We assemble and overhaul wind turbine nacelles, and we build our own handling equipment.
We need a heavy-duty flatbed transport vehicle to carry finished nacelles between the assembly bays, the test stand and the loading hall.

1. We will build three a year. Each may cost up to 900,000 euros in parts and labour, including its share of tooling.
2. Payload is 300 t. It stands on four feet, each 400 mm across and bearing about 75 t. Its centre of gravity may lie 250 mm to one side of the deck's centre, or 400 mm along.
3. The deck must offer at least 9 x 4.5 m.
4. Overall limits are 11.5 m long and 6 m wide. The deck may never stand higher than 1.25 m. Empty mass is limited to 65 t by our cranes.
5. The floor is ground concrete. No wheel may load it with more than 15 t. Its height varies by up to 50 mm under the vehicle, with local tilts of up to 3 degrees.
6. Fully loaded, it must travel lengthwise, sideways and diagonally, and turn on the spot within a 13 m circle. It must reach at least 15 m/min.
7. Deck height must adjust by at least 100 mm under full load, and hold with the power off.
8. Rails, exhaust and trailing cables are not allowed. It needs two hours of loaded driving between charges, and a recharge within four hours.
9. People work beside it, so it must satisfy ISO 3691-4, with an emergency stop at each corner.
10. If it fails under load, our tug must be able to tow it from either end, without using the vehicle's own power. The tug's drawbar eye is 90 mm thick, takes a 55 mm pin and sits 830 mm above the floor.

---

**How many wheels 300 t needs**

I first estimated the empty vehicle at 48 t, but its parts add up to about 55 t, so I work out wheel loads with that. Six wheel sets of four treads would bear 355 / 24 = 14.8 t a tread, which leaves nothing for an off-centre load. Eight sets bear 355 / 32 = 11.1 t. By estimate a tread reaches 15 t with the load's centre 500 mm to the side or 800 mm along. The brief's limits are half of that, so the worst tread bears about 13 t and its set 52 t, or 510 kN.

Three sets stand along each side and two on the centre line. The treads are polyurethane, 500 x 280 mm, rated 15 t at 1.2 km/h.

**Steering with the drive wheels**

Sideways travel needs every set to swivel through 90 degrees. A steering motor on each set would add eight motors and eight servo drives. Instead, the two outer wheels of a set, 600 mm from the swivel axis, turn against each other.

At 13 t and a friction of 0.7, one tread resists turning with 0.7 x 128 kN x 0.27 m / 4 = 6 kN m. Four treads need 24 kN m, so each driven wheel must give 24 / (2 x 0.6) x 0.25 = 5 kN m. Rolling and ring friction bring that to an estimated 6. A 5 kW motor with a 236:1 reducer gives 23.9 x 236 x 0.9 = 5.1 kN m continuously and 10.1 at peak, so steering at standstill draws on the peak for a few seconds. The reducer is rated 12 kN m and 160 kN radial, against 10.1 and 128.

The inner wheels, at 310 mm, run free on ball bearings. Fixed to the outer ones, they would have to roll at the same speed along about half the path, and would drag.

Each set hangs on a bought slewing ring. An ear on its turning plate meets posts at 95 degrees either way. A holding gear with a spring brake keeps the heading when the drives are dead.

**Keeping every wheel loaded**

A spring whose load may change by only 15 % over 25 mm must already be squeezed 167 mm, and it can't adjust the deck. I use a hydraulic cylinder in each set, piped in four pairs. A 180 mm bore carries 510 kN at 200 bar. The stroke is 150 mm, 100 for the deck and 50 for the floor; 120 would leave the deck only 70. From driving height the deck can sink 60 mm and rise 90.

The barrel is 415 mm long. Standing on top of the slewing ring, at 760 mm, it would end at 1175 mm and push the deck past 1.25 m at full lift. It therefore passes through the ring.

A 90 mm pin in the ram's foot lets the axle rock by 4 degrees, in two bronze bushes. The ram is round and would simply turn in its barrel, so forked lugs under the turning plate grip flats on the pin's ends. When a set is driven against its stop at peak torque, they carry up to 49 kN m. With 364 mm between the lugs, each takes 135 kN. A lug's prong, 75 mm wide and 40 thick, would then bend at 135 kN x 95 mm / (40 x 75² / 6) = 342 MPa at driving height, about the yield of S355, and at 522 with the set 50 mm lower. Past 90 degrees the controller therefore holds the drives to 6 kN m. That leaves 135 x 6 / 10.1 = 80 kN a lug and up to 310 MPa, where S355 yields at 345 in this thickness. A margin of 1.1 is too thin, so the lugs must become thicker or be of S690QL, and then be tested.

**An axle with a motor inside**

The axle is a welded S355 box with a machined collar at each end. A one-piece tube, 320 mm outside and 235 inside, carries the free wheel's bearings and houses the motor. Twelve M20 screws clamp it between the collar and the flange that carries the reducer. At about 180 kN each they press the joint with 67 MPa, against roughly 30 MPa of bending, so it stays shut.

**A deck that takes 75 t feet**

A plain plate 150 mm thick would weigh 10 x 5.2 x 0.15 x 7.85 = 61 t before any wheels. I use a 30 mm deck on two long box beams and six cross beams, with 20 mm webs, all in S355.

A foot over a long beam presses its two webs with 736 kN / (2 x 20 x 460 mm) = 40 MPa. At the cable openings I estimate about 205 MPa, still to be tested. Hatches give access from above. Their covers have a disc 60 mm thick in the middle, which is to bear a foot too. By estimate the disc then bends at 200 MPa, against a yield of 335, but its rim and the frame under it have yet to be worked out. Rubber pads mark the preferred rows. The outer ones lie over a single 20 mm wall, whose bending under a foot must be calculated as well.

**Three a year: plate and stock, no patterns**

Twenty-four axles a year don't pay for casting patterns, nor do the covers pay for press tools. Structural plates are laser, plasma or flame cut, and bevelled where the weld must go right through. Members longer than 6 m are spliced. Ring seats, axle collars and hub faces are milled after welding, because welding pulls them out of true. Side panels, wheel covers and doors are 3 mm S235, folded. Cylinder parts are turned.

Rings, reducers, motors, bearings, seals, valves, drives and batteries are standard purchases. Eight identical sets keep the number of different parts down.

**Energy for a shift**

At an assumed rolling resistance of 2 %, the vehicle needs 355 x 9.81 x 0.02 = 70 kN. At 15 m/min that is 17 kW, or about 22 kW from the battery. Two hours take 44 kWh, and two packs of 144 V and 450 Ah hold 130. At 150 A a pack recharges in about three hours.

The pump gives 30 l/min, which raises eight pistons at 2.5 mm/s.

**Cables that follow the swivel**

The sets turn less than a full circle, so no slip rings are needed. Motor cables, sensor lead and hose wind like a clock spring above a plastic pan on the turning plate. Through openings in the beams, the cables then run to a cabinet on each side, and the hose to the valves in the middle bay.

**Building it and getting back in**

The frame is welded upside down on its deck, its seats milled, and then painted. Each wheel set is built on the bench, lifted in from below and bolted through its hatch. Loaded equipment trays follow from below, and a fork lift slides the batteries in from the sides.

On the six side sets the outermost wheel comes off behind a cover. For any other wheel the set is lowered out over a pit. That is the price of a closed deck. Do you have a pit? If not, your cranes must raise the empty vehicle off its set, and its lashing lugs have yet to be calculated for that.

**Check against the brief**

1. Cost: not costed; parts, labour and tooling must be priced before release. Cut plate, folded sheet, identical sets and steering without its own motors serve it.
2. Payload and feet: not shown yet. The hatches' rims and frames and the outer walls are to be calculated, and the deck then tested by proof load. Relief valves open at 225 bar and limit how far off centre a load may stand.
3. Deck: met, 10 x 5.2 m with cut corners, against 9 x 4.5.
4. Size: met, 10.39 x 5.45 m over towing jaws and side scanners (limit 11.5 x 6), and 1.165 m high at full lift (limit 1.25). Mass: met by estimate, at about 55 t of 65.
5. Wheel load: met at about 13 t of 15 on a flat floor, missed at steps. The two treads of a twin share one rigid axle, and a 2 mm step under one roughly doubles its load. No sensor notices, so joints and rails must stay off the route. Can you keep to that, or grind them flush? If not, each twin needs a rocker of its own, which means a new axle. Unevenness: the travel suffices, as from driving height a set can rise 60 mm, drop 90 mm and tilt 4 degrees. But a stiff frame on four oil circuits needs the control to keep their pressures balanced, so the wheel load on an uneven floor is to be tested.
6. Movement: met by calculation. The swivel passes 90 degrees, the turning circle is 2 x √(2.6² + 5.09²) = 11.4 m of the 13 allowed, and top speed is 3000 / 236 x π x 0.5 = 20 m/min, where 15 are asked. Steering at full load is to be tested.
7. Height: the travel is met by calculation, as a floor that varies by 50 mm leaves 150 - 50 = 100 mm of travel. Seated valves hold it. Lifting an off-centre load isn't shown yet: it needs 200 bar of the pump's 210, so seal friction and hose losses are to be worked out, and the lift tested. At either end of the stroke no travel is left for the floor, and at full lift the scanners look out 90 mm higher, so the controller lets it drive only at driving height.
8. Energy: two hours and four hours are met by calculation; rolling resistance is to be tested. Running on wheels and batteries, it has no rails, exhaust or trailing cable.
9. Safety: a stop button sits on each corner, with a scanner and a contact edge on each of the four sides. Conformity is to be assessed. The side edges sit above 600 mm, and scanners up there would miss a person lying down. All four scanners therefore look out below 200 mm, at about 185. At the ends they stand on the bumper, between two halves of the contact edge, and reach 0.1 m past it to see along it; in that gap of 140 mm only the scanner guards. At the sides they stand out 0.125 m, which widens the vehicle to 2 x (2.598 + 0.125) = 5.45 m. From a side scanner to the far corner it is 6 m, so the scanners' range is part of the assessment. With the deck 60 mm down, their brackets hang only 115 - 60 = 55 mm above the floor and could crush a foot, so the controller lowers it only while all four scanners see nobody close by. The button that lowers it without the controller has no such guard, and is part of the assessment too.
10. Towing: missed as yet. The jaws fit, with a 100 mm gap and a 55 mm pin at 830 mm, but only at driving height, and without the pump the deck can be lowered but not raised. A 24 V supply from the tug releases the wheel brakes. Any set that isn't in line must first be cranked there by hand. The two centre sets can only be reached from below, where about 180 mm is free, so after a failure in sideways travel the target is missed away from a pit. The tug's supply must also drive an emergency pump to raise the deck, and motors on the centre sets' holding gears, and lift those gears' brakes; its power has to be worked out. Turning a set takes up to 6 x 2 x 0.6 / 0.25 = 29 kN m, or 29 x 14 / 118 teeth = 3.4 at its holding gear. One of 3 kN m would be too weak, so all eight are rated 4. The pull is to be tested.

The turning plate is highly stressed: under the weight alone I estimate 270 MPa at the edges of its screw holes. S355 yields at 325 in this thickness, and a margin of 1.2 is too small here. The plate is therefore of S690QL, which yields at 650 MPa and leaves 2.4, and is preheated for the welds of its guide lugs. Traction adds to the stress, so it is to be tested.

The model that follows doesn't have the emergency pump, the motors on the holding gears and the stronger guide lugs yet, so please don't build from it: towing, the lugs, the price and the open calculations hold up its release. The axles wait for your answer about the joints.

design.py (build123d, millimetres) builds the pieces and their assembly, and ends with product, the parts list, where each made piece names the folder of its shop programs. Its other words: bodies: what moves as one, the first standing still; joins: how the copies of a body hold; joints: a tree, each at 0 in the pose drawn; stops: copies that meet at the end of a range; couples: gears, screws, belts and cables; rolls: how it runs on the floor; cables: drawn only; order: each copy with the way it comes from, and how far; show: about six seconds of the product at work; along: threaded on before the wire is fixed; carries: the load of its use; yearly: how many are made in a year; spec: the ratings, loads, sizes and flows of such a product; drives: what moves each axis; tools: tool points with their payload. Part 1 of 5:

FILE: design.py
"""X runs across, y along (the front end is at -y), z up from the floor. The right side and the rear
are the left side and the front, turned through half a turn."""

from math import acos, asin, atan, atan2, cos, degrees, hypot, pi, radians, sin, sqrt, tan

from build123d import *


# ---- Body
LENGTH, WIDTH, CORNER = 10000, 5200, 200
DECK_Z, DECK_T = 1060, 30
UNDER_DECK = DECK_Z - DECK_T
SETBACK, WALL_T, WALL_Z, FACET_T = 100, 20, 630, 15
WALL_X, WALL_Y = WIDTH / 2 - SETBACK, LENGTH / 2 - SETBACK
WALL_CORNER = CORNER - SETBACK * (2 - sqrt(2))
SEAM_X, SEAM_GAP = -855, 6
SKIRT_Z, SKIRT_TOP, SKIRT_T, SKIRT_R = 180, 635, 5, 10
LEDGE_RISE, LEDGE_GAP = 30, 0.6
BUMPER_Z, BUMPER_TOP, BUMPER_OUT = 165, 215, 60
PAD_L, PAD_W, PAD_T, PAD_PITCH, PAD_MARGIN = 1100, 270, 15, 1160, 30
EDGE_BREAK = 0.5  # ground on the cut edges that a hand meets

# ---- Box beams, seats and hatches
BAY = 1850
STATIONS = (-2 * BAY, 0, 2 * BAY)
CROSS_BEAMS = [(k - 2.5) * BAY for k in range(6)]
SET_X, BEAM_X, BEAM_W, CROSS_W = 1770, 890, 160, 190
WEB_T, FLANGE_T, FLANGE_Z, WELD_LAND = 20, 30, 200, 10
WEB_SPLICE, FLANGE_SPLICE, FRAME_SPLICE = CROSS_BEAMS[4], 3000, CROSS_BEAMS[2]  # long members are butt welded from plates of 6 m
BEVEL, ROOT_FACE = 30, 2  # the butt welds go right through: a V under the deck, a double V in webs, flanges and walls
SINGLE_BEVEL = 45  # where the bevelled edge meets a square one
TAB_Z, TAB_L, TAB_IN, SLOT_W = (380, 630, 880), 150, 6, 21  # the diaphragms' tabs enter slots in the long webs, which are welded full from outside and ground flush
WEB_Z = FLANGE_Z + FLANGE_T
BAY_CLEAR = BAY - CROSS_W
FLANGE_L = 2 * BEAM_X - BEAM_W - 2 * WELD_LAND
SIDE_BAY_X = 2 * BEAM_X
SEAT_W, SEAT_T, SEAT_BORE, LAND_DEPTH = 1120, 40, 800, 4
RIB_BOX = 1040
HATCH, HATCH_R, HATCH_GAP, HATCH_BORE, HATCH_T, GASKET_T = 1000, 50, 3, 940, 25, 6
HATCH_DISC, HATCH_DISC_T, DISC_PLAY = 900, 60, 0.1  # the middle of each cover bears a stool of 75 t on a foot of 400
HATCH_SCREWS = [(x, y) for x in (-430, 430) for y in (-430, 430)]
HATCH_EYES, HATCH_EYE, HATCH_EYE_L = [(-380, 0), (380, 0)], 16, 30  # for eye bolts; plugs keep the threads clean
GUSSET_X, GUSSET_H, GUSSET_TIP = 200, 200, 20
DECK_RIB_X, DECK_RIB_H, DECK_RIB_END, DECK_RIB_FLAT = 270, 400, 250, 500
WAY_Z, WAY_H, WAY_R = 895, 210, 20  # the cable ways through the webs
LANE_X, LANE_W, INNER_LANE_X, OUTER_LANE_X, OUTER_LANE_D = 1100, 200, 670, 2400, 120
CROSSING_W, END_WAY_W, END_LANE_Y, RIB_WAY_H, TOW_RIB_X = 400, 110, 4805, 170, 100
TWIN_D, POWER_D, MOTOR_D, HOSE_D, SMALL_HOSE_D, FEED_D, RAIL_D, SIGNAL_D, LEAD_D = 26, 20, 22, 18, 16, 14, 10, 8, 5  # cables and hoses
POWER_ROW, MOTOR_ROWS, SIGNAL_ROW, HOSE_ROW, TOP_ROW = 815, (850, 885), 915, 945, 975  # their heights in the cable ways
MOTOR_EXITS, SIGNAL_EXIT, HOSE_EXIT, COMB_TOP = (160, 20), 100, -60, 965  # where they leave a wheel set
CABLE_TRAY_Z, CABLE_TRAY_H = 765, 25
PUMP_WAY_W, HOSE_WAY_U, HOSE_WAY_W, SET_WAY_U = 160, 160, 80, BAY + sum(MOTOR_EXITS) / 2  # the ways through the long webs are narrow, as the inner pads lie over them

# ---- Side panels: u runs along the left side toward the front
SIDE_FRAME_T, SIDE_FRAME_Z, POST_HALF = 10, 190, 60
SIDE_FRAME_X = WIDTH / 2 - SKIRT_T - SIDE_FRAME_T
PANEL_X = SIDE_FRAME_X + SIDE_FRAME_T
PANEL_T, PANEL_TOP, PANEL_LIP, PANEL_GAP = 3, 604, 25, 2
COVER_HALF = 800
SIDE_END = STATIONS[2] + COVER_HALF
DOOR_U, HINGE_U, VENT_U = 1140, 2390, -2470
PANELS = {
    "Wheel cover": [(y - COVER_HALF, y + COVER_HALF) for y in STATIONS],
    "Latch panel": [(COVER_HALF, DOOR_U)],
    "Hinge panel": [(HINGE_U, STATIONS[2] - COVER_HALF)],
    "Battery panel": [(VENT_U, -COVER_HALF)],
    "Vent panel": [(STATIONS[0] + COVER_HALF, VENT_U)],
}
PANEL_SCREW_IN, PANEL_SCREW_Z = 20, (205, 400, 590)
PANEL_HOLE = 7  # ISO 273 coarse for M6: the screws of one panel stand up to 1.7 m apart
COVER_TAB = (60, 50)  # under the lintel, for the screw in the middle of a wheel cover's top edge
WINDOW_U, WINDOW_Z, WINDOW_W, WINDOW_H = (-550, -220, 220, 550), 570, 100, 46
VENT_Z, VENT_L, VENT_W, VENT_SLANT = (290, 345, 400, 455), 330, 14, -10
HINGE_Z, HINGE_LEAF, HINGE_H, HINGE_T = (240, 552), 45, 56, 8
HINGE_SCREWS = [(25, -15), (25, 15)]
LATCH_U, LATCH_Z, LATCH_GRIP = 1235, (240, 560), PANEL_T + SIDE_FRAME_T + 0.8  # with room for four coats of paint
CAM_REACH, CAM_BITE = 28, 10  # a quarter turn either way clears post, sill and lintel

# ---- Fittings on the outside
LUG_Y, LUG_T, LUG_OUT, LUG_FOOT, LUG_Z, LUG_EYE = (-3680, -2220, 2220, 3680), 40, 125, 85, 725, 55
TOW_W, TOW_H, TOW_T, TOW_Z = 380, 230, 25, 830
EAR_W, EAR_T, EAR_GAP, EAR_REACH, EAR_R = 280, 30, 100, 200, 70
TOW_PIN_D, TOW_PIN_L, TOW_HEAD_D, TOW_HEAD_H, TOW_BOLT_Z, TOW_HOLE = 55, 190, 68, 28, -168, 56
LAMP_L, LAMP_H, LAMP_BASE, LAMP_Z, END_LAMP_U, SIDE_LAMP_U = 460, 50, 12, 843, 1970, 4390
LAMP_SCREWS = [(-208, 0), (208, 0)]
LEAD_HOLE, GROMMET_RIM = 20, 6
STOP_D, STOP_Z, STOP_HOLE, BUTTON_HOLE = 95, 845, 35, 22.3
STOP_SCREWS = [(0, -36), (0, 36)]
AERIAL_Z, AERIAL_THREAD = 940, 16
TAG_L, TAG_H, TAG_T, SKIRT_TAG, RECESS_TAG = 80, 30, 2, (4620, 225), (0, 102)
BRACKET_W, BRACKET_H, BRACKET_SHELF, BRACKET_HOOD = 130, 120, 112, 100
END_SCANNER_Z, SIDE_SCANNER_Z, SIDE_SCANNER_U = 115, 120, 1040  # they look out 69 above these heights, low enough for a person lying down
SCANNER_LEAD, SCANNER_BACK, SCANNER_OUT = 28, 12, 125
BRACKET_SCREWS = [(-52, 80), (52, 80)]
SCANNER_SCREWS = [(-25, 70), (25, 70)]
RECESS_U, RECESS_Z, RECESS_W, RECESS_H, RECESS_DEPTH, RECESS_T = -1750, 403, 290, 160, 140, 2
RECESS_FRAME = (376, 250)
RECESS_SCREWS = [(x, y) for x in (-170, 170) for y in (-108, 108)]
SOCKET_U, SOCKET_HOLE = -92, 65
SOCKET_SCREWS = [(x, y) for x in (-35, 35) for y in (-35, 35)]
EDGE_H, EDGE_OUT, EDGE_SEAT, END_EDGE_Z, SIDE_EDGE_Z = 28, 30, 6, 182, 620
EDGE_CAP_L, EDGE_CAP_H = 40, 40
END_EDGE_SCREWS = [(k * 1000 - 2500, 0) for k in range(6)]
SIDE_EDGE_SCREWS = [(k * 1100 - 4400, 0) for k in range(9)]
END_EDGE_LEAD, SIDE_EDGE_LEAD, EDGE_LEAD_HOLE = (-1300, 8), (4300, 0), 8
END_EDGE_GAP, END_EDGE_LINK = 140, [(-110, 8), (110, 8)]  # the scanner stands between two halves, which a lead links
SCREEN_U, SCREEN_Z, SCREEN_W, SCREEN_H, SCREEN_T = -900, 822, 260, 200, 12
SCREEN_SCREWS = [(x, y) for x in (-118, 118) for y in (-88, 88)]
CONSOLE_U, CONSOLE_Z, CONSOLE_W, CONSOLE_H = -420, 850, 600, 200
CONSOLE_SCREWS = [(x, y) for x in (-285, 285) for y in (-85, 85)]
BUTTONS = [(-200, 55), (-200, 0), (-200, -55), (-10, 55), (-10, -25)]
KEY_SWITCH = (230, -25)

# ---- Wheels and axle
WHEEL_D, TYRE_W, TREAD_TAPER, RIM_D, RIM_T, DISC_T = 500, 280, 5, 440, 32, 25
AXLE_Z = WHEEL_D / 2
IDLER_X, WHEEL_X = 310, 600  # the inner wheel of each twin runs free, so that the two roll at their own speeds as the set swivels
HUB_PILOT, HUB_FLANGE_D, WHEEL_PCD, WHEEL_BOLTS, DISC_LAND_D, FACING = 230, 310, 275, 8, 330, 1
AXLE_HALF, AXLE_BOX, CHEEK_T, CHEEK_BEVEL, AXLE_PLATE_T, DRAIN_D = 170, 260, 30, 12, 25, 40
AXLE_INSIDE = AXLE_BOX - 2 * CHEEK_T
IDLER_BORE, IDLER_BEARING_D, IDLER_BEARING_W, IDLER_INSET, SEAT_PLAY, END_FLOAT = 320, 400, 38, 50, 0.04, 0.2  # ball bearing 61864
IDLER_HOUSING_D = IDLER_BEARING_D - 0.06  # P7: the load runs round the outer ring, which must be tight
SHIELD_D, SHOULDER_D, SHOULDER_H, REGISTER, REGISTER_D = 390, 340, 4, 5, 320.2  # the tube stands in a register in collar and flange, whose rims touch only the inner rings
AXLE_BORE, AXLE_TUBE_BORE = 195, 235
AXLE_PCD, AXLE_SCREWS, AXLE_THREAD_L, HEAD_WELL, HEAD_WELL_DEPTH = 280, 12, 30, 32, 26
AXLE_COLLAR_L = IDLER_X - TYRE_W / 2 + IDLER_INSET - AXLE_HALF
AXLE_FLANGE_X, AXLE_FLANGE_T = IDLER_X + TYRE_W / 2 - IDLER_INSET, 55
DRIVE_D, DRIVE_PILOT, DRIVE_PILOT_L, DRIVE_PCD, DRIVE_SCREWS, DRIVE_THREAD_L = 366, 240, 15, 340, 8, 30  # its screws stand outside the hub, where a straight key reaches them
DRIVE_X = AXLE_FLANGE_X + AXLE_FLANGE_T
SPINDLE_FLANGE_T, HUB_THREAD_L, HUB_L, SPINDLE_L = 30, 36, 300, 225
HUB_FACE = WHEEL_X - DISC_T / 2 + FACING - DRIVE_X
BEARING_BORE, BEARING_D, BEARING_W, BEARING_Z = 140, 190, 32, (65, 180)  # taper roller bearing 32928
MOTOR_SQUARE, MOTOR_L, MOTOR_FLANGE_T, MOTOR_SPIGOT, MOTOR_PCD, MOTOR_SHAFT = 180, 220, 18, 114.3, 200, 35
BRAKE_L, ENCODER_L, PLUG_UP = 50, 28, 72
MOTOR_X = DRIVE_X - DRIVE_PILOT_L
CABLE_X, CHEEK_WAY, CHEEK_WAY_Z = 130, 50, 64  # the motor's own lead leaves by the cheek, between guide lug and idler; its plug passes the hole
PLUG_D, PLUG_THREAD, PLUG_DROP, PLUG_FROM, PLUG_TO = 46, 40, 40, 30, 130  # hybrid connector M40, under the turning plate
PLUG_FLANGE, PLUG_SCREWS = 64, [(x, y) for x in (-26, 26) for y in (-26, 26)]
RATIO, MOTOR_NM, MOTOR_PEAK_NM, MOTOR_RPM, GEAR_EFFICIENCY = 236, 23.9, 47.7, 3000, 0.9  # rated torque to 2000 rpm (13 m/min), 5 kW from there on

# ---- Rocker
ROCK, PIN_D, PIN_L, PIN_PLAY, PIN_FLATS, RUNNING_PLAY = 4, 90, 410, 0.04, 70, 0.08
CLIP_ROOT, CLIP_T, CLIP_D, CLIP_GROOVE_W, CLIP_PLAY = 86.5, 3, 103, 3.15, 1.5  # circlip DIN 471, 90 x 3
BOSS_D, BOSS_COLLAR, BOSS_IN, BOSS_OUT = 138, 148, 61, 138
BUSH_D, BUSH_L, BUSH_FLANGE_D, BUSH_FLANGE_T, BUSH_PRESS = 100, 75, 115, 5, 0.08
GUIDE_Y, GUIDE_T, GUIDE_W, GUIDE_Z, GUIDE_SLOT_Z, GUIDE_PLAY = 162, 40, 220, 130, 345, 0.8
GUIDE_GAP = 10  # between a lug's face and the pin's shoulder: more than welding and load can move them
GREASE_THREAD, GREASE_PITCH, GREASE_THREAD_L, GREASE_WAY, GREASE_W, GREASE_Y, GREASE_HOLE = 10, 1, 8, 5, 6, 115, 40

# ---- Swivel
SWIVEL_STOP = 95  # the controller turns back 2.5 degrees before it
RING_Z, RING_D, RING_BORE, RING_H, RING_STEP, RACE_D = 660, 922, 678, 100, 10, 800  # slewing ring 011.40.800, JB/T 2300
OUTER_PCD, INNER_PCD, RING_BOLTS, LAND_PLAY = 878, 722, 30, 0.2  # the step of each land centres its ring
MODULE, RING_TEETH, RING_SHIFT, RING_TIP_D, PINION_TEETH, BACKLASH = 8, 118, 0.5, 966.4, 18, 0.4
PINION_Y = MODULE * ((RING_TEETH + PINION_TEETH) / 2 + RING_SHIFT)
PINION_ANGLE = 3 * 360 / RING_TEETH  # encoder and holding gear stand three teeth to either side of the ear's middle
HOLD_TEETH, HOLD_SHIFT, HOLD_SPIGOT, HOLD_FLANGE_D, HOLD_FLANGE_T, HOLD_PCD, HOLD_D, HOLD_L = 14, 0.5, 145, 200, 15, 172, 150, 280
HOLD_Y = MODULE * ((RING_TEETH + HOLD_TEETH) / 2 + RING_SHIFT + HOLD_SHIFT)
TURN_D, TURN_T, TURN_RIM_T, DOG_W, DOG_REACH = 790, 80, 46, 380, 630  # the plate keeps its full thickness inside the ring
TURN_Z = RING_Z - TURN_RIM_T
TURN_TOP = TURN_Z + TURN_T
SEAT_Z = RING_Z + RING_H - LAND_DEPTH
SEAT_TOP = SEAT_Z + SEAT_T
POST_D, POST_R = 80, 535
POST_ANGLE = SWIVEL_STOP + degrees(asin((DOG_W + POST_D) / 2 / POST_R))
DROP_Y, DROP_D, ENCODER_WELL = 265, 50, 70
DROPS = [(x, y) for x in (-CABLE_X, CABLE_X) for y in (-DROP_Y, DROP_Y)]
PAN_D, PAN_BORE, PAN_T, PAN_PCD, PAN_STUD_L = 780, 390, 10, 430, 12
PAN_Z = MOTOR_ROWS[0] - MOTOR_D / 2 - PAN_T
ENCODER_PLATE, ENCODER_SPIGOT, ENCODER_PCD, ENCODER_BODY_L = (165, 120, 5), 36, 48, 60
ENCODER_PLATE_SCREWS, MESH_TRAVEL = [(-72, 48), (72, 48)], 4  # slots, clear of the pinion, set its mesh
PINION_Z, PINION_W, PINION_HUB_D, PINION_L, PINION_BORE, PINION_SCREW_Z, PINION_ROOT_R = 673, 12, 30, 25, 10, 18, 4

# ---- Cylinder, at driving height, heights above the floor
SINK, RISE, BORE, ROD_D, OIL_BAR, RELIEF_BAR = 60, 90, 180, 160, 180, 210  # the deck's way down and up from there
STROKE = SINK + RISE
TUBE_D, BARREL_D, BARREL_Z, BARREL_TOP, COLLAR_D, COLLAR_T, COLLAR_PCD, COLLAR_SCREWS = 244, 240, 495, 910, 298, 30, 270, 8
END_THREAD, END_PITCH, END_THREAD_L, RELIEF_W = 190, 3, 40, 6
GLAND_D, GLAND_HEAD_T, GLAND_L, HEAD_T, CAP_L, CAP_PAD_D, CAP_PAD_H = 220, 40, 110, 15, 85, 70, 2
GLAND_Z, CAP_TOP = BARREL_Z - GLAND_HEAD_T, BARREL_TOP + HEAD_T
RAM_Z, FLATS, FLAT_TOP, PISTON_D = 170, 110, 330, 179.4
PISTON_Z, PISTON_TOP = GLAND_Z + GLAND_L + RISE, CAP_TOP - CAP_L - SINK
BAND_Z, ROD_BAND_Z, BAND_W, BAND_T, BAND_GAP = (664, 720), (30, 75), 25, 2.5, 5  # ISO 10766 housings; those of the rod from the gland's face
BAND_ROOT, ROD_BAND_ROOT, GLAND_BORE, GLAND_GREASE_Z = BORE - 2 * BAND_T, ROD_D + 2 * BAND_T, ROD_D + 1, 21
SEAL_Z, SEAL_W, SEAL_ROOT = 755, 12, 165
WIPER_Z, WIPER_W, WIPER_D, WIPER_MOUTH = 3, 9.5, 175, 167.5  # ISO 6195 housing A
ORING_Z, ORING_W, ORING_ROOT, ORING_CORD, BACKUP_T = 8, 9, 171.5, 5.3, 1.7  # ISO 3601-2 housing for an O-ring with one back-up ring
PORT_R, PORT_THREAD, SMALL_PORT, PORT_PITCH, PORT_DEPTH = 62, 22, 18, 1.5, 18  # ISO 9974-1 ports
SPANNER_R, SPANNER_D, SPANNER_DEPTH = 98, 10, 8
SENSOR_HOLE, SENSOR_HOLE_L, MAGNET_D, MAGNET_L, VENT_THREAD, VENT_THREAD_L = 18, 230, 33, 14, 5, 8

# ---- Equipment on the trays, from each tray's middle
TRAY_W, TRAY_L, TRAY_T, TRAY_BOLT_X, TRAY_BOLT_IN = 1560, 1840, 12, (-650, 0, 650), 40
TRAY_BOLTS = [(x, y * (BAY / 2 - TRAY_BOLT_IN)) for x in TRAY_BOLT_X for y in (-1, 1)]
EARTH_X, EARTH_Y, EARTH_Z, EARTH_L = -600, 760, 100, 20  # a stud on the tray, and one on the web beside it
PACK_W, PACK_L, PACK_H, PACK_AT, PACK_PLUG_Z, FOOT_T = 1230, 1260, 370, (35, -115), 250, 8
PACK_BOLTS = [(-PACK_W / 2 - 35, y) for y in (-560, 560)]  # through two feet, just inside the battery panel
FORK_Y, FORK_W, FORK_H = 300, 170, 60
PACK_GUIDE, PACK_PLAY = (1100, 30, 20), 3
PACK_PLUG_Y = {"plus": -285, "minus": -185, "charge": -85, "management": 15, "shoe": 115}
SHOE_AT, SHOE_L, SHOE_W, SHOE_H, SHOE_LEAD = (712, 0), 700, 130, 55, 50
SHOE_SCREWS = [(0, -320), (0, 320)]
CHARGE_AT = {"charge": (-480, 690), "shoe": (-330, 690)}  # a contactor for each source, beside the pack
HOOD_FRONT, HOOD_BACK, HOOD_W, HOOD_H, HOOD_FOOT, HOOD_T, HOOD_R = -735, 330, 1300, 400, 35, 2, 3
HOOD_SCREWS = [(x, y) for x in (-700, -220, 260) for y in (-672, 672)]
FRONT_X, FRONT_W, FRONT_LIP, HANDLE_HOLE, HANDLE_Z = HOOD_FRONT - HOOD_R, HOOD_W / 2 - 1, 25, 60, 50  # each half of the front passes the door
FRONT_SCREWS = [(FRONT_X - 20, y) for y in (-220, 220)]
RESCUE_AT = {"Rescue socket": (320, 250), "Key switch": (220, 250), "Push button": (120, 250)}
HOOD_HOLE, LID_WAY, LID_LAP, CLINCH_HOLE = 40, (270, 1200), (15, 35), 6.4
LID_SCREWS = [(x, y) for x in (-90, 90) for y in (-620, 620)]
SERVO_X, SERVO_SIZE = 170, (220, 100, 180)
SERVO_Y = [150 * k - 525 for k in range(8)]
SERVO_PLUG_Z, SERVO_LINK_Y, SERVO_RAIL_X, SERVO_RELEASE_X, PLUG_L = 70, 30, -70, 70, 15
SERVO_SCREWS = [(-122, -30), (122, 30)]
BUS_X, BUS_SIZE = -120, (80, 1180, 110)
BUS_SCREWS = [(0, -605), (0, 605)]
FOOT_SLOT = 4  # bus block and station have a round hole in one foot, and in the other a slot with this much travel
BUS_STUDS = {"plus": 20, "minus": -180, "pump": 540}
SWITCH_X, SWITCH_Y, SWITCH_SIZE, STUD_Y = -300, {"fuse": 250, "plus": 50, "minus": -150, "control": -300}, (80, 110, 80), 30
SWITCH_SCREWS = [(-50, 0), (50, 0)]
WIDE_SIZE, ISOLATOR_AT, DISTRIBUTOR_AT, RELAY_AT = (80, 200, 80), (-650, 470), (SWITCH_X, 470), (-650, -560)
ISOLATOR_SCREWS = [(0, -110), (0, 110)]
ISOLATOR_STUDS = {"plus in": (0, 75), "minus in": (0, 25), "plus out": (0, -25), "minus out": (0, -75)}
DISTRIBUTOR_STUDS = {"supply": (20, -60), "near drives": (20, 60), "far drives": (20, 0), "station": (-20, 0), "valves": (-20, -60)}
RELAY_STUDS = {"in": (0, -45), "out": (0, 0), "coils": (0, 45)}
CONVERTER_AT, CONVERTER_SIZE, CONVERTER_STUDS = (-300, -480), (80, 180, 70), [(0, 60), (0, 0), (0, -60)]  # plus, minus, 24 V
STATION_X, STATION_SIZE, STATION_INLET = -470, (90, 760, 50), (0, 325)
STATION_PLUG_Y = [50 * k - 350 for k in range(15)]
STATION_SCREWS = [(0, -395), (0, 395)]
FRONT_ROW = {"Safety controller": (-650, -400), "Radio": (-650, 220)}
COAX_PLUGS, VOICE_AT = [(-20, 30), (20, 30)], (-690, 720)  # a voice unit stands on each battery tray, behind the vent panel
MODULE_SIZE = (80, 150, 90)
BOARD_AT, BOARD_W, BOARD_L, BOARD_T, BOARD_HOLE, SPACER_H = (-660, -100), 100, 160, 1.6, 4.3, 10
HEADER_H = 8.6
BOARD_SCREWS = [(x, y) for x in (-45, 45) for y in (-75, 0, 75)]
BOARD_PLUGS = {"supply": (43, -60), "can": (43, -42), "screen": (43, -20), "inputs": (43, 22), "outputs": (43, 52)}
FAN_AT, FAN_SIZE, FAN_T, FAN_HOLE = (100, 200), 120, 38, 114
FAN_SCREWS = [(x, y) for x in (-52.5, 52.5) for y in (-52.5, 52.5)]
JUNCTION_SIZE, JUNCTION_PLATE, VALVE_JUNCTION = (260, 70, 35), (320, 90, 10), (-680, 0)
END_JUNCTION = (-2410, CROSS_BEAMS[0] + CROSS_W / 2, 450)  # on the first cross beam, just inside the wheel cover
JUNCTION_PLUGS = [(40 * k - 100, y) for k in range(6) for y in (-16, 16)]
JUNCTION_SCREWS = [(-142, 0), (142, 0)]
TANK_L, TANK_W, TANK_H, MOUNT_H, PUMP_MOTOR_D, PUMP_MOTOR_L = 760, 440, 340, 30, 260, 380
TANK_FEET = [(x, y) for x in (-330, 330) for y in (-250, 250)]
PUMP_SCREWS_PCD = 300
TANK_PORTS = {"pressure": (250, 160), "return": (320, 160), "relief": (320, 90)}
BLOCK_L, BLOCK_W, BLOCK_H, BLOCK_AT = 270, 100, 100, (420, 520)
BLOCK_SCREWS = [(-120, -30), (120, 30)]
GALLERY_D, GALLERY_Z, SIDE_WAY_D, SPOT_D, SPOT_DEPTH = 12, 30, 5.5, 32, 1
VALVE_THREAD, VALVE_THREAD_L, CAVITY_DEPTH, NOSE_BORE, NOSE_DEPTH = 20, 14.5, 20.5, 15, 30.5  # two-port cavity, ISO 7789 size 20
CAVITY_MOUTH, MOUTH_DEPTH, MOUTH_ANGLE, VALVE_NECK, VALVE_RING = 21.8, 2.4, 15, 17.8, (17.3, 2.2)  # its O-ring housing, as ISO 6149-1
SIDE_PORT_Z = BLOCK_H - (VALVE_THREAD_L + CAVITY_DEPTH) / 2
VALVE_X, GAUGE_X = {"raise": -88, "lower": -44, "relief": 0, "accumulator": 44}, 88
ELBOW_OUT, ELBOW_UP = 20, 30

# ---- Screws: pitch, clearance hole, and the heads of ISO 4762, ISO 4017 and ISO 7380
PITCH = {3: 0.5, 4: 0.7, 5: 0.8, 6: 1, 8: 1.25, 10: 1.5, 12: 1.75, 16: 2, 20: 2.5}
CLEAR = {3: 3.2, 4: 4.5, 5: 5.5, 6: 6.6, 8: 9, 10: 11, 12: 13.5, 16: 17.5, 20: 22}
CAP_HEAD = {3: (5.5, 2.5), 4: (7, 3), 5: (8.5, 4), 6: (10, 5), 8: (13, 6), 10: (16, 8), 12: (18, 10), 16: (24, 14), 20: (30, 17)}
HEX_HEAD = {8: (13, 5.3), 10: (16, 6.4), 12: (18, 7.5), 16: (24, 10), 20: (30, 12.5)}
BUTTON_HEAD = {4: (7.6, 2.2, 2.5), 5: (9.5, 2.75, 3), 6: (10.5, 3.3, 4), 8: (14, 4.4, 5)}
LOCK_NUT = {4: (7, 3.2, 5), 5: (8, 4.7, 6.2), 8: (13, 6.8, 9.5)}  # ISO 10511
COUNTERSINK, COUNTERSUNK_KEY = 2.24, {8: 5, 12: 8}  # ISO 10642
ORIGIN = [(0, 0)]


# ======================================== Features ========================================


def polar(radius, angles):
    return [(radius * cos(radians(a)), radius * sin(radians(a))) for a in angles]


def bolt_circle(d, count, first=0):
    return polar(d / 2, [first + 360 * k / count for k in range(count)])


def around(centre, points):
    return [(centre[0] + x, centre[1] + y) for x, y in points]


def boss(d, z0, z1, at=ORIGIN, plane=Plane.XY, mode=Mode.ADD):
    """Cylinders from z0 to z1 above a plane."""
    with Locations(*[plane * Pos(x, y, (z0 + z1) / 2) for x, y in at]):
        Cylinder(d / 2, abs(z1 - z0), mode=mode)


def bore(d, z0, z1, at=ORIGIN, plane=Plane.XY):
    boss(d, z0, z1, at, plane, Mode.SUBTRACT)


def block(length, width, z0, z1, at=ORIGIN, mode=Mode.ADD):
    with Locations(*[(x, y, (z0 + z1) / 2) for x, y in at]):
        Box(length, width, abs(z1 - z0), mode=mode)


def tapped(d, pitch, depth, at, plane):
    """Blind tapped holes down from a plane, drilled three pitches deeper than the thread."""
    bore(d, -depth, 0, at, plane)
    bore(d - pitch, -depth - 3 * pitch, 0, at, plane)


def windows(width, height, radius, at):
    with Locations(*at):
        RectangleRounded(width, height, radius, mode=Mode.SUBTRACT)


def holes(d, at):
    with Locations(*at):
        Circle(d / 2, mode=Mode.SUBTRACT)


def symmetric(half):
    """An outline from its right half."""
    Polygon(*half, *[(-x, y) for x, y in reversed(half)], align=None)


def hexagon(flats, z):
    with BuildSketch(Plane.XY.offset(z)) as sketch:
        RegularPolygon(flats / 2, 6, major_radius=False)
    return sketch.sketch


def profile(points):
    """The half section of a round piece, from (diameter, z)."""
    with BuildSketch(Plane.XZ) as sketch:
        Polygon(*[(d / 2, z) for d, z in points], align=None)
    return sketch.sketch


def folded(line, t, radius, plane):
    """The section of a bent sheet whose metal lies to the left of a line."""
    path = [Vector(p) for p in line]
    ways = [(b - a).normalized() for a, b in zip(path, path[1:])]
    lefts = [Vector(-w.Y, w.X) for w in ways]
    shifts = [lefts[0], *((a + b) / (1 + a.dot(b)) for a, b in zip(lefts, lefts[1:])), lefts[-1]]
    back = [p + shift * t for p, shift in zip(path, shifts)]
    with BuildSketch(plane) as sketch:
        Polygon(*path, *reversed(back), align=None)
        for k in range(1, len(path) - 1):
            inner, outer = (back[k], path[k]) if ways[k - 1].cross(ways[k]).Z > 0 else (path[k], back[k])
            fillet(sketch.vertices().sort_by_distance(inner)[0], radius)
            fillet(sketch.vertices().sort_by_distance(outer)[0], radius + t)
    return sketch.sketch


def bevel(end, side, t, length, double=True, at=Plane.XY, angle=BEVEL, root_face=ROOT_FACE):
    """Prepares the edge of a plate at x = end for a butt weld; side is the way in which that edge faces."""
    depth = (t - root_face) / 2 if double else t - root_face
    back = end - side * depth * tan(radians(angle))
    for face, root in ((0, depth), (t, t - depth))[:1 + double]:
        with BuildSketch(Plane(at.location * Plane.XZ.location)) as sketch:
            Polygon((end, face), (back, face), (end, root), align=None)
        extrude(sketch.sketch, length, both=True, mode=Mode.SUBTRACT)


def break_rim(part, openings=False, welded=lambda at: False):
    """Breaks the outline of a flat plate above and below, and the rims of its openings; welded tells the edges that stay square."""
    edges = [edge for face in part.faces().filter_by(Axis.Z) for edge in (face if openings else face.outer_wire()).edges()]
    chamfer([edge for edge in edges if not welded(edge.center())], EDGE_BREAK)


def toothed(teeth, z, shift=0, tip_d=None):
    """The outline of an involute spur gear of 20 degrees, with a tooth on +x."""
    pitch_r = MODULE * teeth / 2
    base_r, tip_r, root_r = pitch_r * cos(radians(20)), tip_d / 2 if tip_d else pitch_r + MODULE, pitch_r - (1.25 - shift) * MODULE
    involute = lambda r: tan(acos(min(base_r / r, 1))) - acos(min(base_r / r, 1))
    half = lambda r: degrees(((pi / 2 + 2 * shift * tan(radians(20))) * MODULE - BACKLASH) / 2 / pitch_r + involute(pitch_r) - involute(r))
    foot_r = max(base_r, root_r)
    radii = [foot_r + (tip_r - foot_r) * (k / 4) ** 2 for k in range(5)]
    edges = []
    for k in range(teeth):
        point = lambda r, side, n=k: (*polar(r, [360 * n / teeth + side * half(r)])[0], z)
        for side in (-1, 1):
            flank = [Vector(point(r, side)) for r in radii]  # on a large wheel the involute is as good as one arc
            edges.append(Edge.make_three_point_arc(flank[0], flank[3], flank[4]) if root_r > base_r else Edge.make_spline(flank))
            if foot_r > root_r:
                edges.append(Edge.make_line(point(root_r, side), point(foot_r, side)))
        edges.append(Edge.make_three_point_arc(point(tip_r, -1), point(tip_r, 0), point(tip_r, 1)))
        edges.append(Edge.make_three_point_arc(point(root_r, 1), point(root_r, 0, k + 0.5), point(root_r, -1, k + 1)))
    return Face(Wire(edges))


def plate(length, width, t):
    with BuildPart() as part:
        block(length, width, 0, t)
    return part.part


def revolved(points):
    with BuildPart() as part:
        revolve(profile(points), Axis.Z)
    return part.part


def ring(inside, outside, width):
    return revolved([(inside, 0), (outside, 0), (outside, width), (inside, width)])


# ======================================== Frame ========================================
# Upright plates are drawn with y as their height above the floor.
ALONG = Plane(Rot(0, 0, 90))


def free_deck_edges(part, seams):
    """The rim above and below and the mouths of the hatches, without the welded seams at these y."""
    under, *_, top = part.faces().sort_by(Axis.Z)
    return [edge for edge in top.edges() + under.outer_wire().edges() if all(abs(edge.center().Y - y) > EDGE_BREAK for y in seams)]


def make_end_deck():
    end, corner = STATIONS[2] - LENGTH / 2, WIDTH / 2 - CORNER
    with BuildPart() as part:
        with BuildSketch():
            symmetric([(corner, end), (WIDTH / 2, end + CORNER), (WIDTH / 2, BAY / 2)])
            windows(HATCH, HATCH, HATCH_R, [(-SET_X, 0), (SET_X, 0)])  # hatches over the wheel sets
        extrude(amount=DECK_T)
        chamfer(free_deck_edges(part, [BAY / 2]), EDGE_BREAK)
        bevel(BAY / 2, 1, DECK_T, WIDTH, double=False, at=ALONG)
    return part.part


def make_middle_deck():
    with BuildPart() as part:
        with BuildSketch():
            Rectangle(WIDTH, BAY)
            windows(HATCH, HATCH, HATCH_R, [(k * SET_X, 0) for k in (-1, 0, 1)])  # a hatch over each bay
        extrude(amount=DECK_T)
        chamfer(free_deck_edges(part, [-BAY / 2, BAY / 2]), EDGE_BREAK)
        for side in (-1, 1):
            bevel(side * BAY / 2, side, DECK_T, WIDTH, double=False, at=ALONG)
    return part.part


def make_hatch_frame():
    with BuildPart() as part:
        with BuildSketch():
            Rectangle(RIB_BOX, RIB_BOX)
            holes(HATCH_BORE, ORIGIN)
        extrude(amount=WEB_T)
        bore(12, 0, WEB_T, HATCH_SCREWS)
    return part.part


def hatch_outline():
    RectangleRounded(HATCH - 2 * HATCH_GAP, HATCH - 2 * HATCH_GAP, HATCH_R - HATCH_GAP)


def make_hatch_gasket():  # the cover squeezes it by a sixth, and then lies flush
    with BuildPart() as part:
        with BuildSketch():
            hatch_outline()
            holes(HATCH_BORE, ORIGIN)
            holes(CLEAR[12], HATCH_SCREWS)
        extrude(amount=GASKET_T)
    return part.part


def make_hatch_cover():
    with BuildPart() as part:
        with BuildSketch():
            hatch_outline()
            holes(HATCH_DISC, ORIGIN)
        extrude(amount=HATCH_T)
        break_rim(part)
        with Locations(*[(x, y, HATCH_T) for x, y in HATCH_SCREWS]):
            CounterSinkHole(CLEAR[12] / 2, 12 * COUNTERSINK / 2, counter_sink_angle=90)
    return part.part


def make_hatch_disc():  # welded flush into the cover: a fillet of 12 below and a sealing run on top
    with BuildPart() as part:
        boss(HATCH_DISC - DISC_PLAY, 0, HATCH_DISC_T)
        tapped(HATCH_EYE, PITCH[HATCH_EYE], HATCH_EYE_L, HATCH_EYES, Plane.XY.offset(HATCH_DISC_T))
    return part.part


def make_deck_gusset():  # carries the rim of a service hatch to the cross beam
    rim, web = RIB_BOX / 2, BAY_CLEAR / 2
    with BuildPart() as part:
        with BuildSketch():
            Polygon((rim, UNDER_DECK - GUSSET_TIP), (web, UNDER_DECK - GUSSET_H), (web, UNDER_DECK), (rim, UNDER_DECK), align=None)
        extrude(amount=WEB_T)
    return part.part


def make_deck_rib():  # carries the deck from cross beam to cross beam in the two bays that have no hatch
    web = BAY_CLEAR / 2
    with BuildPart() as part:
        with BuildSketch():
            symmetric([(DECK_RIB_FLAT / 2, UNDER_DECK - DECK_RIB_H), (web, UNDER_DECK - DECK_RIB_END), (web, UNDER_DECK)])
        extrude(amount=WEB_T)
    return part.part


def make_deck_pad():
    with BuildPart() as part:
        with BuildSketch():
            RectangleRounded(PAD_L, PAD_W, 10)
        extrude(amount=PAD_T)
    return part.part


def stepped_end(foot, wall):
    """The end of a web: out to the skirt below, back to the wall above."""
    return [(foot, WEB_Z), (foot, WALL_Z), (wall - WALL_T, WALL_Z), (wall - WALL_T, UNDER_DECK)]


CROSS_WEBS = [beam + end * (CROSS_W - WEB_T) / 2 for beam in CROSS_BEAMS for end in (-1, 1)]


def weld_slots(u0, u1):
    with Locations(*[(u, z) for u in CROSS_WEBS if u0 < u < u1 for z in TAB_Z]):
        SlotCenterToCenter(TAB_L, SLOT_W, rotation=90, mode=Mode.SUBTRACT)


def make_middle_long_web():
    with BuildPart() as part:
        with BuildSketch():
            symmetric([(WEB_SPLICE, WEB_Z), (WEB_SPLICE, UNDER_DECK)])
            windows(PUMP_WAY_W, WAY_H, WAY_R, [(0, WAY_Z)])
            for width, u in ((HOSE_WAY_W, HOSE_WAY_U), (LANE_W, SET_WAY_U)):
                windows(width, WAY_H, WAY_R, [(-u, WAY_Z), (u, WAY_Z)])
            weld_slots(-WEB_SPLICE, WEB_SPLICE)
        extrude(amount=WEB_T)
        for side in (-1, 1):
            bevel(side * WEB_SPLICE, side, WEB_T, DECK_Z)
    return part.part


def make_end_long_web():
    with BuildPart() as part:
        with BuildSketch():
            Polygon((WEB_SPLICE, WEB_Z), *stepped_end(LENGTH / 2 - SKIRT_T, WALL_Y), (WEB_SPLICE, UNDER_DECK), align=None)
            windows(END_WAY_W, WAY_H, WAY_R, [(END_LANE_Y, WAY_Z)])
            weld_slots(WEB_SPLICE, WALL_Y)
        extrude(amount=WEB_T)
        bevel(WEB_SPLICE, -1, WEB_T, DECK_Z)
    return part.part


FLANGE_END, LONG_FLANGE_W = CROSS_BEAMS[-1] + CROSS_W / 2 + WELD_LAND, BEAM_W + 2 * WELD_LAND


def make_long_flange():  # in one length where the beam bends most; its splices stand off those of the webs
    with BuildPart() as part:
        block(2 * FLANGE_SPLICE, LONG_FLANGE_W, 0, FLANGE_T)
        chamfer(part.edges().filter_by(Axis.X), EDGE_BREAK)
        for side in (-1, 1):
            bevel(side * FLANGE_SPLICE, side, FLANGE_T, LONG_FLANGE_W)
    return part.part


def make_end_flange():
    with BuildPart() as part:
        block(FLANGE_END - FLANGE_SPLICE, LONG_FLANGE_W, 0, FLANGE_T, [((FLANGE_END + FLANGE_SPLICE) / 2, 0)])
        chamfer(part.edges().filter_by(Axis.X), EDGE_BREAK)
        bevel(FLANGE_SPLICE, -1, FLANGE_T, LONG_FLANGE_W)
    return part.part


def make_diaphragm():
    half, snipe = BEAM_W / 2 - WEB_T, 20
    with BuildPart() as part:
        with BuildSketch():
            symmetric([(half - snipe, WEB_Z), (half, WEB_Z + snipe), (half, UNDER_DECK - snipe), (half - snipe, UNDER_DECK)])
            with Locations(*[(0, z) for z in TAB_Z]):
                Rectangle(2 * (half + TAB_IN), TAB_L)
        extrude(amount=WEB_T)
    return part.part


def make_outer_web():
    root = BEAM_X + BEAM_W / 2
    with BuildPart() as part:
        with BuildSketch():
            Polygon((root, WEB_Z), *stepped_end(SIDE_FRAME_X, WALL_X), (root, UNDER_DECK), align=None)
            windows(LANE_W, WAY_H, WAY_R, [(LANE_X, WAY_Z)])
            holes(OUTER_LANE_D, [(OUTER_LANE_X, LAMP_Z)])
        extrude(amount=WEB_T)
    return part.part


def make_centre_web():
    half = BEAM_X - BEAM_W / 2
    with BuildPart() as part:
        with BuildSketch():
            symmetric([(half, WEB_Z), (half, UNDER_DECK)])
            windows(LANE_W, WAY_H, WAY_R, [(-INNER_LANE_X, WAY_Z), (INNER_LANE_X, WAY_Z)])
        extrude(amount=WEB_T)
    return part.part


def make_cross_flange():  # welded right through to the long flanges, from outside
    with BuildPart() as part:
        block(FLANGE_L, CROSS_W + 2 * WELD_LAND, 0, FLANGE_T)
        chamfer(part.edges().filter_by(Axis.X), EDGE_BREAK)
        for side in (-1, 1):
            bevel(side * FLANGE_L / 2, side, FLANGE_T, CROSS_W, double=False, angle=SINGLE_BEVEL)
        bore(16, 0, FLANGE_T, [(x, y) for x in TRAY_BOLT_X for y in (-TRAY_BOLT_IN, TRAY_BOLT_IN)])
    return part.part


def make_tow_rib():  # ties the wall behind the towing jaw to the first cross beam
    beam, wall = CROSS_BEAMS[-1] + CROSS_W / 2, WALL_Y - WALL_T
    with BuildPart() as part:
        with BuildSketch():
            Polygon((beam, WALL_Z), (wall, WALL_Z), (wall, UNDER_DECK), (beam, UNDER_DECK), align=None)
            windows(END_WAY_W, WAY_H, WAY_R, [(END_LANE_Y, WAY_Z)])
        extrude(amount=WEB_T)
    return part.part


RIB_WAY_Z = (SEAT_TOP + UNDER_DECK) / 2


def rib(length):
    with BuildPart() as part:
        with BuildSketch():
            symmetric([(length / 2, SEAT_TOP), (length / 2, UNDER_DECK)])
            windows(CROSSING_W, RIB_WAY_H, WAY_R, [(0, RIB_WAY_Z)])
        extrude(amount=WEB_T)
    return part.part


def make_long_rib():
    return rib(BAY_CLEAR)


def make_short_rib():
    return rib(RIB_BOX)


def make_cable_comb():  # grips the fixed end of each swivel loop; the cables are pushed in from above
    exits = [*zip((MOTOR_D, MOTOR_D), MOTOR_EXITS, MOTOR_ROWS), (SIGNAL_D, SIGNAL_EXIT, SIGNAL_ROW), (HOSE_D, HOSE_EXIT, HOSE_ROW)]
    with BuildPart() as part:
        with BuildSketch():
            with Locations((0, RIB_WAY_Z)):
                RectangleRounded(CROSSING_W, RIB_WAY_H, WAY_R)
            with Locations((0, COMB_TOP)):
                Rectangle(CROSSING_W, RIB_WAY_H, align=(Align.CENTER, Align.MIN), mode=Mode.SUBTRACT)
            for d, u, z in exits:
                with Locations((u, z)):
                    Circle((d - 0.5) / 2, mode=Mode.SUBTRACT)
                    Rectangle(0.7 * d, RIB_WAY_H, align=(Align.CENTER, Align.MIN), mode=Mode.SUBTRACT)
        extrude(amount=WEB_T)
    return part.part


SEAT_LAND_D = RING_D + LAND_PLAY
SEAT_DRAINS = [(x, y) for x in (-480, 480) for y in (-480, 480)]  # they also take the clamping screws on the gantry mill


def make_ring_seat():
    with BuildPart() as part:
        block(SEAT_W, BAY_CLEAR, 0, SEAT_T)
        bore(SEAT_BORE, 0, SEAT_T)
        bore(SEAT_LAND_D, 0, LAND_DEPTH)  # the milled land
        bore(CLEAR[20], 0, SEAT_T, bolt_circle(OUTER_PCD, RING_BOLTS))
        bore(CLEAR[8], 0, SEAT_T, SEAT_DRAINS)
    return part.part


def make_stop_post():
    with BuildPart() as part:
        boss(POST_D, 0, SEAT_Z - TURN_Z)
    return part.part


def make_junction_plate():
    with BuildPart() as part:
        block(*JUNCTION_PLATE[:2], 0, JUNCTION_PLATE[2])
        bore(6, 0, JUNCTION_PLATE[2], JUNCTION_SCREWS)
    return part.part


def make_cable_tray():
    half = LANE_W / 2
    with BuildPart() as part:
        section = folded([(-half, CABLE_TRAY_H), (-half, 0), (half, 0), (half, CABLE_TRAY_H)], PANEL_T, PANEL_T, Plane.YZ)
        extrude(section, BAY_CLEAR / 2, both=True)
    return part.part


# ======================================== Walls and skirts ========================================


def wall_sketch(u0, u1, lamps):
    with BuildSketch() as sketch:
        Polygon((u0, WALL_Z), (u1, WALL_Z), (u1, UNDER_DECK), (u0, UNDER_DECK), align=None)
        for u in lamps:
            holes(LEAD_HOLE, [(u, LAMP_Z)])
            holes(6, around((u, LAMP_Z), LAMP_SCREWS))
    return sketch.sketch


WALL_SPLICE = LUG_Y[2]  # the butt weld lies behind a lashing lug


def make_flank_wall():
    with BuildPart() as part:
        extrude(wall_sketch(WALL_SPLICE, WALL_Y - WALL_CORNER, [SIDE_LAMP_U]), WALL_T)
        bevel(WALL_SPLICE, -1, WALL_T, DECK_Z)
    return part.part

def side_wall(controls):
    with BuildPart() as part:
        extrude(wall_sketch(-WALL_SPLICE, WALL_SPLICE, []), WALL_T)
        for side in (-1, 1):
            bevel(side * WALL_SPLICE, side, WALL_T, DECK_Z)
        if controls:
            bore(STOP_HOLE, 0, WALL_T, around((CONSOLE_U, CONSOLE_Z), [*BUTTONS, KEY_SWITCH]))  # a hole for each button, as the wall bears the outer pads
            bore(LEAD_HOLE, 0, WALL_T, [(SCREEN_U, SCREEN_Z)])
            bore(6, 0, WALL_T, around((CONSOLE_U, CONSOLE_Z), CONSOLE_SCREWS) + around((SCREEN_U, SCREEN_Z), SCREEN_SCREWS))
    return part.part


def make_left_wall():
    return side_wall(controls=True)


def make_right_wall():
    return side_wall(controls=False)


def make_short_end_wall():
    with BuildPart() as part:
        extrude(wall_sketch(WALL_CORNER - WALL_X, SEAM_X - SEAM_GAP / 2, [-END_LAMP_U]), WALL_T)
    return part.part


def make_long_end_wall():
    with BuildPart() as part:
        extrude(wall_sketch(SEAM_X + SEAM_GAP / 2, WALL_X - WALL_CORNER, [END_LAMP_U]), WALL_T)
    return part.part


FACET_W = WALL_CORNER * sqrt(2)


def make_corner_facet():
    """Mitred at both edges; its outer face is z = 0."""
    with BuildPart() as part:
        with BuildSketch(Plane.XZ.offset(-WALL_Z)):
            symmetric([(FACET_W / 2 - FACET_T, -FACET_T), (FACET_W / 2, 0)])
        extrude(amount=WALL_Z - UNDER_DECK)
        bore(STOP_HOLE, -FACET_T, 0, [(0, STOP_Z)])
        bore(4, -FACET_T, 0, around((0, STOP_Z), STOP_SCREWS))
    return part.part


def make_aerial_facet():  # on the front right and rear left corners
    with BuildPart() as part:
        add(make_corner_facet())
        bore(AERIAL_THREAD, -FACET_T, 0, [(0, AERIAL_Z)])
    return part.part


def ledge(length, halved=False):
    half, mitre, width = length / 2 - LEDGE_GAP, SETBACK * tan(radians(22.5)), hypot(SETBACK, LEDGE_RISE)
    with BuildPart() as part:
        with BuildSketch():
            symmetric([(half, 0), (half - mitre, width)])
            if halved:
                split(bisect_by=Plane.YZ)
        extrude(amount=SKIRT_T)
        lower, upper = part.edges().filter_by(Axis.X).group_by(Axis.Y)[0].sort_by(Axis.Z)
        chamfer([lower, upper] if halved else upper, EDGE_BREAK)  # a half goes in either way up
    return part.part


def make_side_ledge():
    return ledge(LENGTH - 2 * CORNER, halved=True)


def make_end_ledge():
    return ledge(WIDTH - 2 * CORNER)


def make_corner_ledge():
    return ledge(CORNER * sqrt(2))


def panel_screws(u0, u1):
    middle = [((u0 + u1) / 2, PANEL_SCREW_Z[-1])] if (u0, u1) in PANELS["Wheel cover"] else []
    return [(u, z) for u in (u0 + PANEL_SCREW_IN, u1 - PANEL_SCREW_IN) for z in PANEL_SCREW_Z] + middle


PANEL_SCREWS = [screw for spans in PANELS.values() for span in spans for screw in panel_screws(*span)]
FIXED_LEAF_SCREWS = [screw for z in HINGE_Z for screw in around((HINGE_U, z), HINGE_SCREWS)]
DOOR_LEAF_SCREWS = [(2 * HINGE_U - u, z) for u, z in FIXED_LEAF_SCREWS]
SIDE_SCANNER_HOLES = around((SIDE_SCANNER_U, SIDE_SCANNER_Z), BRACKET_SCREWS)  # through the latch panel into the frame


def side_frame(keep):  # the posts and sills behind the panels
    top, lintel, sill = SKIRT_TOP + SKIRT_T * LEDGE_RISE / SETBACK, 598, 210
    openings = [(LATCH_U - CAM_REACH + CAM_BITE, HINGE_U - 12), (STATIONS[0] + COVER_HALF + POST_HALF, VENT_U - POST_HALF)]
    with BuildPart() as part:
        with BuildSketch():
            symmetric([(SIDE_END + POST_HALF, SIDE_FRAME_Z), (SIDE_END + POST_HALF, top)])
            windows(2 * (COVER_HALF - POST_HALF), 2 * (lintel - SIDE_FRAME_Z), 20, [(u, SIDE_FRAME_Z) for u in STATIONS])
            windows(PACK_L + 90, 2 * (lintel - SIDE_FRAME_Z), 20, [(-BAY - PACK_AT[1], SIDE_FRAME_Z)])  # the battery slides out here
            with Locations(*[(u, lintel) for u in STATIONS]):
                RectangleRounded(*COVER_TAB, 10)
            for u0, u1 in openings:
                windows(u1 - u0, lintel - sill, 5, [((u0 + u1) / 2, (lintel + sill) / 2)])
        extrude(amount=SIDE_FRAME_T)
        bore(6, 0, SIDE_FRAME_T, PANEL_SCREWS)
        bore(5, 0, SIDE_FRAME_T, FIXED_LEAF_SCREWS + SIDE_SCANNER_HOLES + around((0, SIDE_EDGE_Z), SIDE_EDGE_SCREWS))
        bore(EDGE_LEAD_HOLE, 0, SIDE_FRAME_T, around((0, SIDE_EDGE_Z), [SIDE_EDGE_LEAD]))
        split(bisect_by=Plane.YZ.offset(FRAME_SPLICE), keep=keep)
    return part.part


def make_long_side_frame():
    return side_frame(Keep.TOP)


def make_short_side_frame():
    return side_frame(Keep.BOTTOM)


def end_skirt(recess):
    """Drawn in plan, with its outer face on y = 0."""
    right = [(WIDTH / 2 - CORNER, 0), (WIDTH / 2, CORNER), (WIDTH / 2, LENGTH / 2 - SIDE_END - PANEL_GAP)]
    with BuildPart() as part:
        extrude(folded([(-x, y) for x, y in reversed(right)] + right, SKIRT_T, SKIRT_R, Plane.XY.offset(SKIRT_Z)), SKIRT_TOP - SKIRT_Z)
        if recess:
            with BuildSketch(Plane.XZ):
                with Locations((RECESS_U, RECESS_Z)):
                    RectangleRounded(RECESS_W + 20, RECESS_H + 20, 3)
            extrude(amount=-SKIRT_T, mode=Mode.SUBTRACT)
            bore(5, -SKIRT_T, 0, around((RECESS_U, RECESS_Z), RECESS_SCREWS), Plane.XZ)
        bore(EDGE_LEAD_HOLE, -SKIRT_T, 0, around((0, END_EDGE_Z), [END_EDGE_LEAD]), Plane.XZ)
    return part.part


def with_broken_edge(folded_piece, t=SKIRT_T):
    """Both sides of the cut edge that faces -z."""
    with BuildPart() as part:
        add(folded_piece)
        chamfer(part.faces().sort_by(Axis.Z)[0].edges().filter_by(lambda edge: abs(edge.length - t) > 0.01), EDGE_BREAK)
    return part.part


def with_broken_skirt_edges(skirt):
    """The foot, and the two upright ends beside the wheel covers; the top is welded to the ledges."""
    with BuildPart() as part:
        add(with_broken_edge(skirt))
        chamfer(part.edges().filter_by(Axis.Z).group_by(Axis.Y)[-1], EDGE_BREAK)
    return part.part


def make_front_skirt():
    return with_broken_skirt_edges(end_skirt(recess=True))


def make_rear_skirt():
    return with_broken_skirt_edges(end_skirt(recess=False))


def folded_bumper_ledge():
    line = [(CORNER - SKIRT_T, BUMPER_TOP), (-BUMPER_OUT, BUMPER_TOP), (-BUMPER_OUT, BUMPER_Z)]
    with BuildPart() as part:
        extrude(folded(line, SKIRT_T, SKIRT_T, Plane.YZ), PANEL_X, both=True)
        with BuildSketch():
            symmetric([(WIDTH / 2 - CORNER, 0), (WIDTH / 2, CORNER)])
        extrude(amount=BUMPER_TOP, mode=Mode.SUBTRACT)
        bore(5, 0, BUMPER_OUT, around((0, END_EDGE_Z), END_EDGE_SCREWS) + around((0, END_SCANNER_Z), BRACKET_SCREWS), Plane.XZ)
        bore(EDGE_LEAD_HOLE, 0, BUMPER_OUT, around((0, END_EDGE_Z), [END_EDGE_LEAD, *END_EDGE_LINK]), Plane.XZ)
    return part.part


def make_bumper_ledge():
    return with_broken_edge(folded_bumper_ledge())


def make_bumper_cheek():
    back = CORNER - SKIRT_T
    with BuildPart() as part:
        with BuildSketch():
            Polygon((-BUMPER_OUT, BUMPER_Z), (20, BUMPER_Z), (30, SKIRT_Z), (back, SKIRT_Z), (back, BUMPER_TOP), (-BUMPER_OUT, BUMPER_TOP), align=None)
        extrude(amount=SKIRT_T)
    return part.part


def panel(u0, u1):
    """A side panel about its own middle, with a lip folded in along the bottom."""
    line = [(PANEL_TOP, PANEL_T), (SKIRT_Z, PANEL_T), (SKIRT_Z, PANEL_T - PANEL_LIP)]
    with BuildPart() as part:
        extrude(folded(line, PANEL_T, PANEL_T, Plane.YZ), (u1 - u0) / 2 - PANEL_GAP, both=True)
    return part.part


def screwed_panel(name, more=()):
    u0, u1 = PANELS[name][0]
    middle = (-(u0 + u1) / 2, 0)
    with BuildPart() as part:
        add(panel(u0, u1))
        bore(PANEL_HOLE, 0, PANEL_T, around(middle, panel_screws(u0, u1)))
        if more:
            bore(CLEAR[5], 0, PANEL_T, around(middle, more))
    return part.part


def with_broken_panel_edges(folded_panel):
    """The lip, the top and both ends of the outer face, and both rims of each window or slot."""
    box, skin = folded_panel.bounding_box(), Pos(0, 0, PANEL_T)
    with BuildPart() as part:
        add(with_broken_edge(folded_panel, PANEL_T))
        if rims := [edge for face in part.faces() for wire in face.inner_wires() if len(wire.edges()) > 1 for edge in wire.edges()]:
            chamfer(rims, EDGE_BREAK)
        for turn, end in ((0, box.max.X), (90, PANEL_TOP), (180, box.max.X)):
            bevel(end, 1, EDGE_BREAK, LENGTH, double=False, at=Plane(skin * Rot(0, 0, turn) * Rot(180, 0, 0)), angle=45, root_face=0)
    return part.part


def folded_wheel_cover():
    with BuildPart() as part:
        add(screwed_panel("Wheel cover"))
        with BuildSketch():
            with Locations(*[(u, WINDOW_Z) for u in WINDOW_U]):
                RectangleRounded(WINDOW_W, WINDOW_H, 8)
        extrude(amount=PANEL_T, mode=Mode.SUBTRACT)
    return part.part


def make_wheel_cover():
    return with_broken_panel_edges(folded_wheel_cover())


def make_latch_panel():
    return with_broken_panel_edges(screwed_panel("Latch panel", SIDE_SCANNER_HOLES))


def make_hinge_panel():
    return with_broken_panel_edges(screwed_panel("Hinge panel", FIXED_LEAF_SCREWS))


def make_battery_panel():
    return with_broken_panel_edges(screwed_panel("Battery panel"))


def folded_vent_panel():
    with BuildPart() as part:
        add(screwed_panel("Vent panel"))
        with BuildSketch():
            with Locations(*[(0, z) for z in VENT_Z]):
                SlotOverall(VENT_L, VENT_W, rotation=VENT_SLANT)
        extrude(amount=PANEL_T, mode=Mode.SUBTRACT)
    return part.part


def make_vent_panel():
    return with_broken_panel_edges(folded_vent_panel())


DOOR_MIDDLE = (DOOR_U + HINGE_U) / 2


def folded_door():
    with BuildPart() as part:
        add(panel(DOOR_U, HINGE_U))
        bore(BUTTON_HOLE, 0, PANEL_T, [(LATCH_U - DOOR_MIDDLE, z) for z in LATCH_Z])
        bore(CLEAR[5], 0, PANEL_T, around((-DOOR_MIDDLE, 0), DOOR_LEAF_SCREWS))
    return part.part


def make_door():
    return with_broken_panel_edges(folded_door())


# ======================================== Fittings ========================================


def make_lashing_lug():
    eye = (LUG_OUT - LUG_EYE, UNDER_DECK - LUG_EYE)
    with BuildPart() as part:
        with BuildSketch() as sketch:
            Polygon((0, LUG_Z), (LUG_FOOT, LUG_Z + 10), (LUG_OUT, eye[1] - 10), (LUG_OUT, UNDER_DECK), (0, UNDER_DECK), align=None)
            fillet(sketch.vertices().sort_by_distance((LUG_OUT, UNDER_DECK))[0], LUG_EYE)
            fillet(sketch.vertices().sort_by_distance((LUG_FOOT, LUG_Z))[0], 20)
            holes(LUG_EYE, [eye])
        extrude(amount=LUG_T)
        break_rim(part, openings=True, welded=lambda at: at.X < EDGE_BREAK)
    return part.part
